Subject: Welded glands for 1/4 inch gas lines

We build gas boxes and supply lines for chip-making tools. We need a face seal gland with a tube socket weld: the piece that ends a 1/4 inch tube in one half of a metal gasket joint. We use 50,000 a year and want to pay no more than 8 euros each.

It must fit what we already stock. The tube is 6.35 mm outside with a 0.89 mm wall, fillet welded by hand. The nuts are 9/16-18 UNF. They bear 4.8 mm behind the sealing tip, have a 9.1 mm back bore and reach 21 mm back from where they bear. Whatever enters the female nut must pass its 12.76 mm thread core. The flat annealed nickel gasket is 11.9 x 5.6 x 0.7 mm, and the opposite gland seals on a 7.85 mm circle. Our gasket retainer clips onto an 11.4 mm diameter and needs at least 1.5 mm of it.

Fitters weld with the nut already on, so leave at least 6 mm of gland bare behind it. Total length must stay under 40 mm. They tighten 1/8 turn past finger tight, and reopen joints for service with a new gasket.

The lines carry nitrogen, argon, hydrogen, oxygen and silane at up to 300 bar, with a factor of four against bursting. They are also pumped down, and baked at 150 °C. Helium leakage must stay below 1 x 10⁻⁸ standard cm³/s. The gas passage should be Ra 0.4 µm or better and keep at least 90% of the tube's flow area. We need the metal traceable to its heat.

The work will go to a maker of small tube fittings. There is no budget for dies or moulds, and one operator tends several machines.

---

**What the joint asks**

- Tightening: an 18-per-inch thread advances 25.4 / 18 / 8 = 0.18 mm in 1/8 turn. Shared between two glands, each seal sinks at most 0.09 mm into the gasket.
- Pressure: 300 bar is 30 MPa. On the 7.85 mm seal circle it pushes the glands apart with 48.4 mm² x 30 MPa = 1.5 kN.
- Welding: the tube must centre itself for a hand weld, and the heat should stay away from the seal.

**Decisions**

1. **One solid piece.** A sleeve from thinner bar with a separate ring for the nut would waste less metal. The ring would then need a joint that carries the whole nut force. One piece avoids it.

2. **Long enough to bring the weld out of the nut.** A short gland, with a 7.1 mm socket starting at the nut's shoulder, is about 12 mm long. Its weld would lie 14 mm inside the nut. The nut would have to slide back for welding and then return over the weld with only 0.1 mm of radial clearance, so a small lump would jam it. The length needed is 4.8 + 21 + 6 = 31.8 mm. I choose 33.3 mm, which leaves 7.5 mm bare. Going to the 40 mm limit would only add bar and drilling depth.

3. **A rounded bead makes the seal.** A sharp edge would bite with less force, but one nick opens a leak path and the edge blunts with each remake. I use a bead of 0.8 mm radius with its crest on 7.85 mm. At 0.088 mm deep, half the nut's travel, it prints a band about 0.73 mm wide. A 1.6 mm radius would print about 1.05 mm and need over 40% more force.

4. **The bead stands 0.4 mm above the face.** After tightening, the face is still 0.31 mm from the gasket, so all the force stays on the bead. A 0.25 mm radius blends its foot into the face. A taller bead would set the face back and shorten the retainer's seat.

5. **No tool joint where it seals.** The band reaches from 7.12 to 8.58 mm across at most. One finishing pass cuts the crown from 7.10 to 8.60 mm, 28 degrees each side of the crest, so any step between tools falls outside the band.

6. **Strain-hardened 316L bar.** The listed gases do not corrode it, and carbon of 0.03% at most protects the weld zone from sensitising. I estimate that the nickel pushes back at about 600 MPa over the 18 mm² band, or 10.8 kN. With the pressure force added, I design for 12.5 kN. The nut bears on the shoulder from 9.1 to 12.25 mm across, 52.8 mm², which gives 237 MPa. Annealed bar, with a minimum yield near 170 MPa, could dent there. The chosen bar yields at 450 MPa or more.

7. **Collar and head.** The collar is 12.65 mm across, which leaves 0.11 mm in the thread core, and 1.5 mm thick. Ahead of it the head is 11.4 mm across for the retainer. After a 0.2 mm fillet at its foot and a 0.7 mm lead-in chamfer, 2.0 mm of straight seat remains.

8. **Shank and relief.** The 8.9 mm shank guides the nut with 0.2 mm of play. A plain 0.25 mm fillet at its root would reach 9.4 mm across, foul the nut's 9.1 mm bore corner and hold the nut off its seat. I cut a relief 1 mm long and about 0.26 mm deep instead. Its 0.25 mm root radius ends inside the shank's diameter, and its 20 degree ramp lets a finishing insert enter.

9. **Socket.** At 6.45 mm it gives the tube 0.1 mm of play. It is 7.1 mm deep, so with the tube drawn back 1.5 mm for weld shrinkage, more than 5 mm still guides it behind the mouth chamfer. The wall is 1.225 mm. Hoop stress at its inner face is 30 x (4.45² + 3.225²) / (4.45² - 3.225²) = 96 MPa.

10. **Straight passage.** The bore is 4.6 mm, against 4.57 mm in the tube. A cone of 45 degrees a side opens it to 6.72 mm, where it meets the bead tangentially and leaves no ledge.

**Making 50,000 a year from bar**

Moulded or cast blanks need tooling that the budget excludes, and pores would threaten the leak limit. Wrought bar comes with a heat certificate. A 13 mm bar needs only a light cut at the collar. About 35 g of bar under each gland becomes 12.6 g of product. I accept those chips because bar-fed lathes run with little attention, which serves the price.

1. First set-up: face the weld end; turn shank, relief, shoulder and collar; drill 4.4 mm; bore the socket; part off. The socket floor keeps a 0.2 mm corner radius for the tool.
2. Second set-up, gripped on the plain shank: ream to 4.6 mm; turn head, face, cone and bead flanks; finish the crown in one pass.
3. Polish the bead around its circle to Ra 0.1 µm, leaving no radial scratches. No tumbling, which would dent it.
4. Electropolish and passivate. The passage is open at both ends, so the liquids drain.
5. Wash, dry with hot nitrogen, cap the bead and double bag, with the heat number on the label.

The outside keeps its turning marks, with no cosmetic polishing to pay for.

**Bought parts**

None in the gland. Tube, nuts, gasket and retainer are the customer's.

**Fitting to the line**

1. Cut the tube square and deburr it.
2. Slide the nut over the shank from the weld end, thread toward the bead.
3. Insert the tube to the floor, draw it back about 1.5 mm, swap the bead's cap for a vented one, purge with argon and weld.
4. Uncap the bead, fit a new gasket and bring up the other half.
5. Tighten by hand, mark both nuts, tighten 1/8 turn more, and test with helium.

**Check against the brief**

- Length under 40 mm: met, 33.3 mm.
- 6 mm bare behind the nut: met, 7.5 mm.
- Nut, thread core and tube fits: met, with 0.2, 0.11 and 0.1 mm of play on diameter. Shoulder at 4.8 mm and seal circle of 7.85 mm: met.
- Retainer seat of 1.5 mm: met, 2.0 mm at 11.4 mm across.
- 300 bar: met by calculation, 96 MPa in the socket wall, where welding can anneal the bar to a yield near 170 MPa. The end force on the weld is 32.7 mm² x 30 MPa = 980 N. A fillet with 1.075 mm legs has 15.2 mm² of throat, so it sees 65 MPa, against a shear yield of 170 / √3 = 98 MPa.
- Factor of four on bursting: to be tested on welded samples. Four times the hoop stress is 386 MPa, below the 485 MPa minimum strength of annealed 316L. The weld has less margin: 258 MPa against about 280 MPa in shear, so the samples need its smallest permitted legs.
- Helium leakage, pumping down and resealing with a new gasket: to be tested on made-up joints.
- 150 °C bake: met for the gland, which is solid stainless steel with no soft or brazed parts, specified to 538 °C. The joint's helium test must be repeated after a bake.
- Ra 0.4 µm in the passage: to be tested. The design asks for 0.25 µm in bore and cone.
- 90% of the tube's flow area: met. Even a bore of 4.55 mm keeps 99%.
- Listed gases: met against corrosion. Oxygen at 300 bar can ignite steel, so those lines also need oxygen-clean parts and slow filling; the gland's own wash has yet to be specified for that. Hydrogen at this pressure can embrittle strain-hardened 316L that is low in nickel, so the bar order must set a nickel minimum.
- Heat traceability: met only as far as the labelled bag, by certified bar. The gland itself is unmarked, so a heat code must be added on its bare shank.
- No dies or moulds, little attendance: met for tooling and the bar-fed first set-up. The second needs a sub-spindle or a loader, to be settled with the maker; the bead polish still needs care.
- 50,000 a year: to be tested in a pilot batch for cycle time.
- 8 euros: not costed. Standard bar, two set-ups and a turned outside serve it, but only the maker's quote can settle it.

**Weak spots**

- The socket leaves a crevice round the tube that holds traces of gas. The purest lines would be better with a butt weld.
- Nothing stops overtightening; the turn angle alone sets the squeeze. The fitting instructions must have both nuts marked at finger tight, so that the 1/8 turn can be seen.
- Contact pressure at the crest, about 600 MPa by my estimate, exceeds the bar's plain yield. The bead relies on its widening flanks for support, so repeated remakes must be tested.
- A scratched or flattened bead cannot be repaired. The gland is cut off and replaced.

design.py (build123d, millimetres) builds the pieces and their assembly, and ends with product, the parts list, where each made piece names the folder of its shop programs. Its other words: bodies: what moves as one, the first standing still; order: each copy with the way it comes from, and how far; part_of: the larger machine; yearly: how many are made in a year; spec: the ratings, loads, sizes and flows of such a product.

FILE: design.py
from math import acos, atan, cos, degrees, radians, sin, tan

from build123d import *


LENGTH = 33.3  # weld end to bead crest

# Face seal 1/4 gland: shank and collar take a 9/16-18 nut, the head a gasket retainer
SHANK_D = 8.9
COLLAR_D = 12.65
COLLAR_T = 1.5
HEAD_D = 11.4
SHOULDER_TO_TIP = 4.8
CHAMFER = 0.2  # weld end, socket mouth and shoulder
HEAD_CHAMFER = 0.7  # leads the retainer on
EDGE_BREAK = 0.1
CORNER_R = 0.2  # foot of the head and floor of the socket

# Relief at the root of the shank, so that the nut seats flat on the shoulder
RELIEF_W = 1.0
RELIEF_ANGLE = 20
RELIEF_R = 0.25  # runs out within the shank's diameter, clear of the nut's 9.1 bore

# Face seal 1/4 bead, for a flat gasket 11.9 x 5.6 x 0.7; Ra 0.1 on the bead, 0.25 in cone and bore
BEAD_D = 7.85  # crest circle
BEAD_H = 0.4  # above the face
BEAD_R = 0.8
BEAD_FOOT_R = 0.25
CROWN_ANGLE = 28  # each side of the crest: sinks into the gasket, and has no tool joint
CONE_ANGLE = 45  # bore mouth, tangent to the bead
BORE_D = 4.6

# Weld socket for 1/4 inch (6.35) tube
SOCKET_D = 6.45
SOCKET_DEPTH = 7.1

SHOULDER_Z = LENGTH - SHOULDER_TO_TIP
HEAD_Z = SHOULDER_Z + COLLAR_T
FACE_Z = LENGTH - BEAD_H
RELIEF_Z = SHOULDER_Z - RELIEF_W
RELIEF_D = SHANK_D - 2 * RELIEF_W * tan(radians(RELIEF_ANGLE))  # at its corner, before rounding
FLANK_ANGLE = degrees(acos(1 - BEAD_H / (BEAD_R + BEAD_FOOT_R)))  # where the bead runs into its foot
CONE_D = BEAD_D - 2 * BEAD_R * cos(radians(CONE_ANGLE))
CONE_TOP_Z = LENGTH - BEAD_R * (1 - sin(radians(CONE_ANGLE)))
CONE_FOOT_Z = CONE_TOP_Z - (CONE_D - BORE_D) / 2 / tan(radians(CONE_ANGLE))


def rim(part, d, z):
    """The circular edge of diameter d at height z."""
    circles = part.edges().filter_by(GeomType.CIRCLE)
    return [e for e in circles if abs(2 * e.radius - d) + abs(e.arc_center.Z - z) < 0.001]


def make_gland():
    """Along z, with the weld end at z = 0."""
    with BuildPart() as gland:
        # Shank and collar
        for d, start, end in (SHANK_D, 0, SHOULDER_Z), (COLLAR_D, SHOULDER_Z, HEAD_Z):
            with BuildSketch(Plane.XY.offset(start)):
                Circle(d / 2)
            extrude(amount=end - start)

        # Head: bore mouth, sealing bead and face run into each other without a corner
        with BuildSketch(Plane.XZ):
            with BuildLine():
                cone = Line((BORE_D / 2, CONE_FOOT_Z), (CONE_D / 2, CONE_TOP_Z))
                bead = JernArc(cone @ 1, cone % 1, BEAD_R, CONE_ANGLE - 90 - FLANK_ANGLE)
                foot = JernArc(bead @ 1, bead % 1, BEAD_FOOT_R, FLANK_ANGLE)
                Polyline(foot @ 1, (HEAD_D / 2, FACE_Z), (HEAD_D / 2, HEAD_Z), (BORE_D / 2, HEAD_Z), cone @ 0)
            make_face()
        revolve(axis=Axis.Z)
        fillet(rim(gland, HEAD_D, HEAD_Z), CORNER_R)

        # Root relief
        with BuildSketch(Plane.XZ):
            Polygon((SHANK_D / 2, RELIEF_Z), (SHANK_D / 2, SHOULDER_Z), (RELIEF_D / 2, SHOULDER_Z), align=None)
        revolve(axis=Axis.Z, mode=Mode.SUBTRACT)
        fillet(rim(gland, RELIEF_D, SHOULDER_Z), RELIEF_R)

        # Socket and flow bore
        with BuildSketch(Plane.XZ):
            Polygon((0, 0), (SOCKET_D / 2, 0), (SOCKET_D / 2, SOCKET_DEPTH), (BORE_D / 2, SOCKET_DEPTH),
                    (BORE_D / 2, HEAD_Z), (0, HEAD_Z), align=None)
        revolve(axis=Axis.Z, mode=Mode.SUBTRACT)
        fillet(rim(gland, SOCKET_D, SOCKET_DEPTH), CORNER_R)

        # Chamfers and broken edges
        chamfer(rim(gland, SHANK_D, 0) + rim(gland, SOCKET_D, 0) + rim(gland, COLLAR_D, SHOULDER_Z), CHAMFER)
        chamfer(rim(gland, HEAD_D, FACE_Z), HEAD_CHAMFER)
        chamfer(rim(gland, COLLAR_D, HEAD_Z) + rim(gland, BORE_D, SOCKET_DEPTH), EDGE_BREAK)
    return gland.part


LEAN = atan((COLLAR_D - SHANK_D) / 2 / SHOULDER_Z)
END_HEIGHT = SHANK_D / 2 * cos(LEAN) - CHAMFER * sin(LEAN)
AXIS = [cos(LEAN), 0, sin(LEAN)]


def on_axis(z):
    return [z * cos(LEAN), 0, END_HEIGHT + z * sin(LEAN)]


if __name__ == "__main__":
    gland = make_gland()
    assembly = Compound(children=[
        Location((0, 0, END_HEIGHT), (0, 90 - degrees(LEAN), 0)) * gland,  # Gland-1
    ])

product = {
    "name": "Face seal gland, 1/4 inch, tube socket weld",
    "yearly": 50000,
    "part_of": "process gas line",
    # ASTM A479 bar, dual-certified 316/316L: carbon 0.03% at most, for the weld.
    # Strain-hardened (yield 450 MPa or more) to be harder than the gasket; named without its temper
    "pieces": {"Gland": {"folder": "gland", "material": "stainless steel 316L", "finish": "stainless steel"}},
    "bodies": {"gland": ["Gland-1"]},
    "order": [{"put": ["Gland-1"]}],
    "spec": {
        "mates": [["Gland-1", "face seal 1/4 gland", on_axis(LENGTH), AXIS],
                  ["Gland-1", "weld socket 6.35", on_axis(0), [-a for a in AXIS]]],
        "vacuum": ["Gland-1"],
        "wetted": ["Gland-1"],
        "meets": ["N2", "Ar", "He", "H2", "O2", "SiH4"],
        "bar": 378,  # at room temperature, with the tube welded in
        "mbar": 1e-9,
        "bake_c": 200,
        "range_c": [-53, 538],  # the gland alone: gasket and pressure are derated when hot
        "size": [LENGTH, COLLAR_D, COLLAR_D],  # along and across its own axis
        "grams": 12.6,
        "loads": [{"in": "Gland-1", "bar": 378}],
        "flows": [{"of": "nitrogen", "bar": 378, "in": on_axis(1), "out": on_axis(LENGTH - 1), "bore": BORE_D}],
    },
}
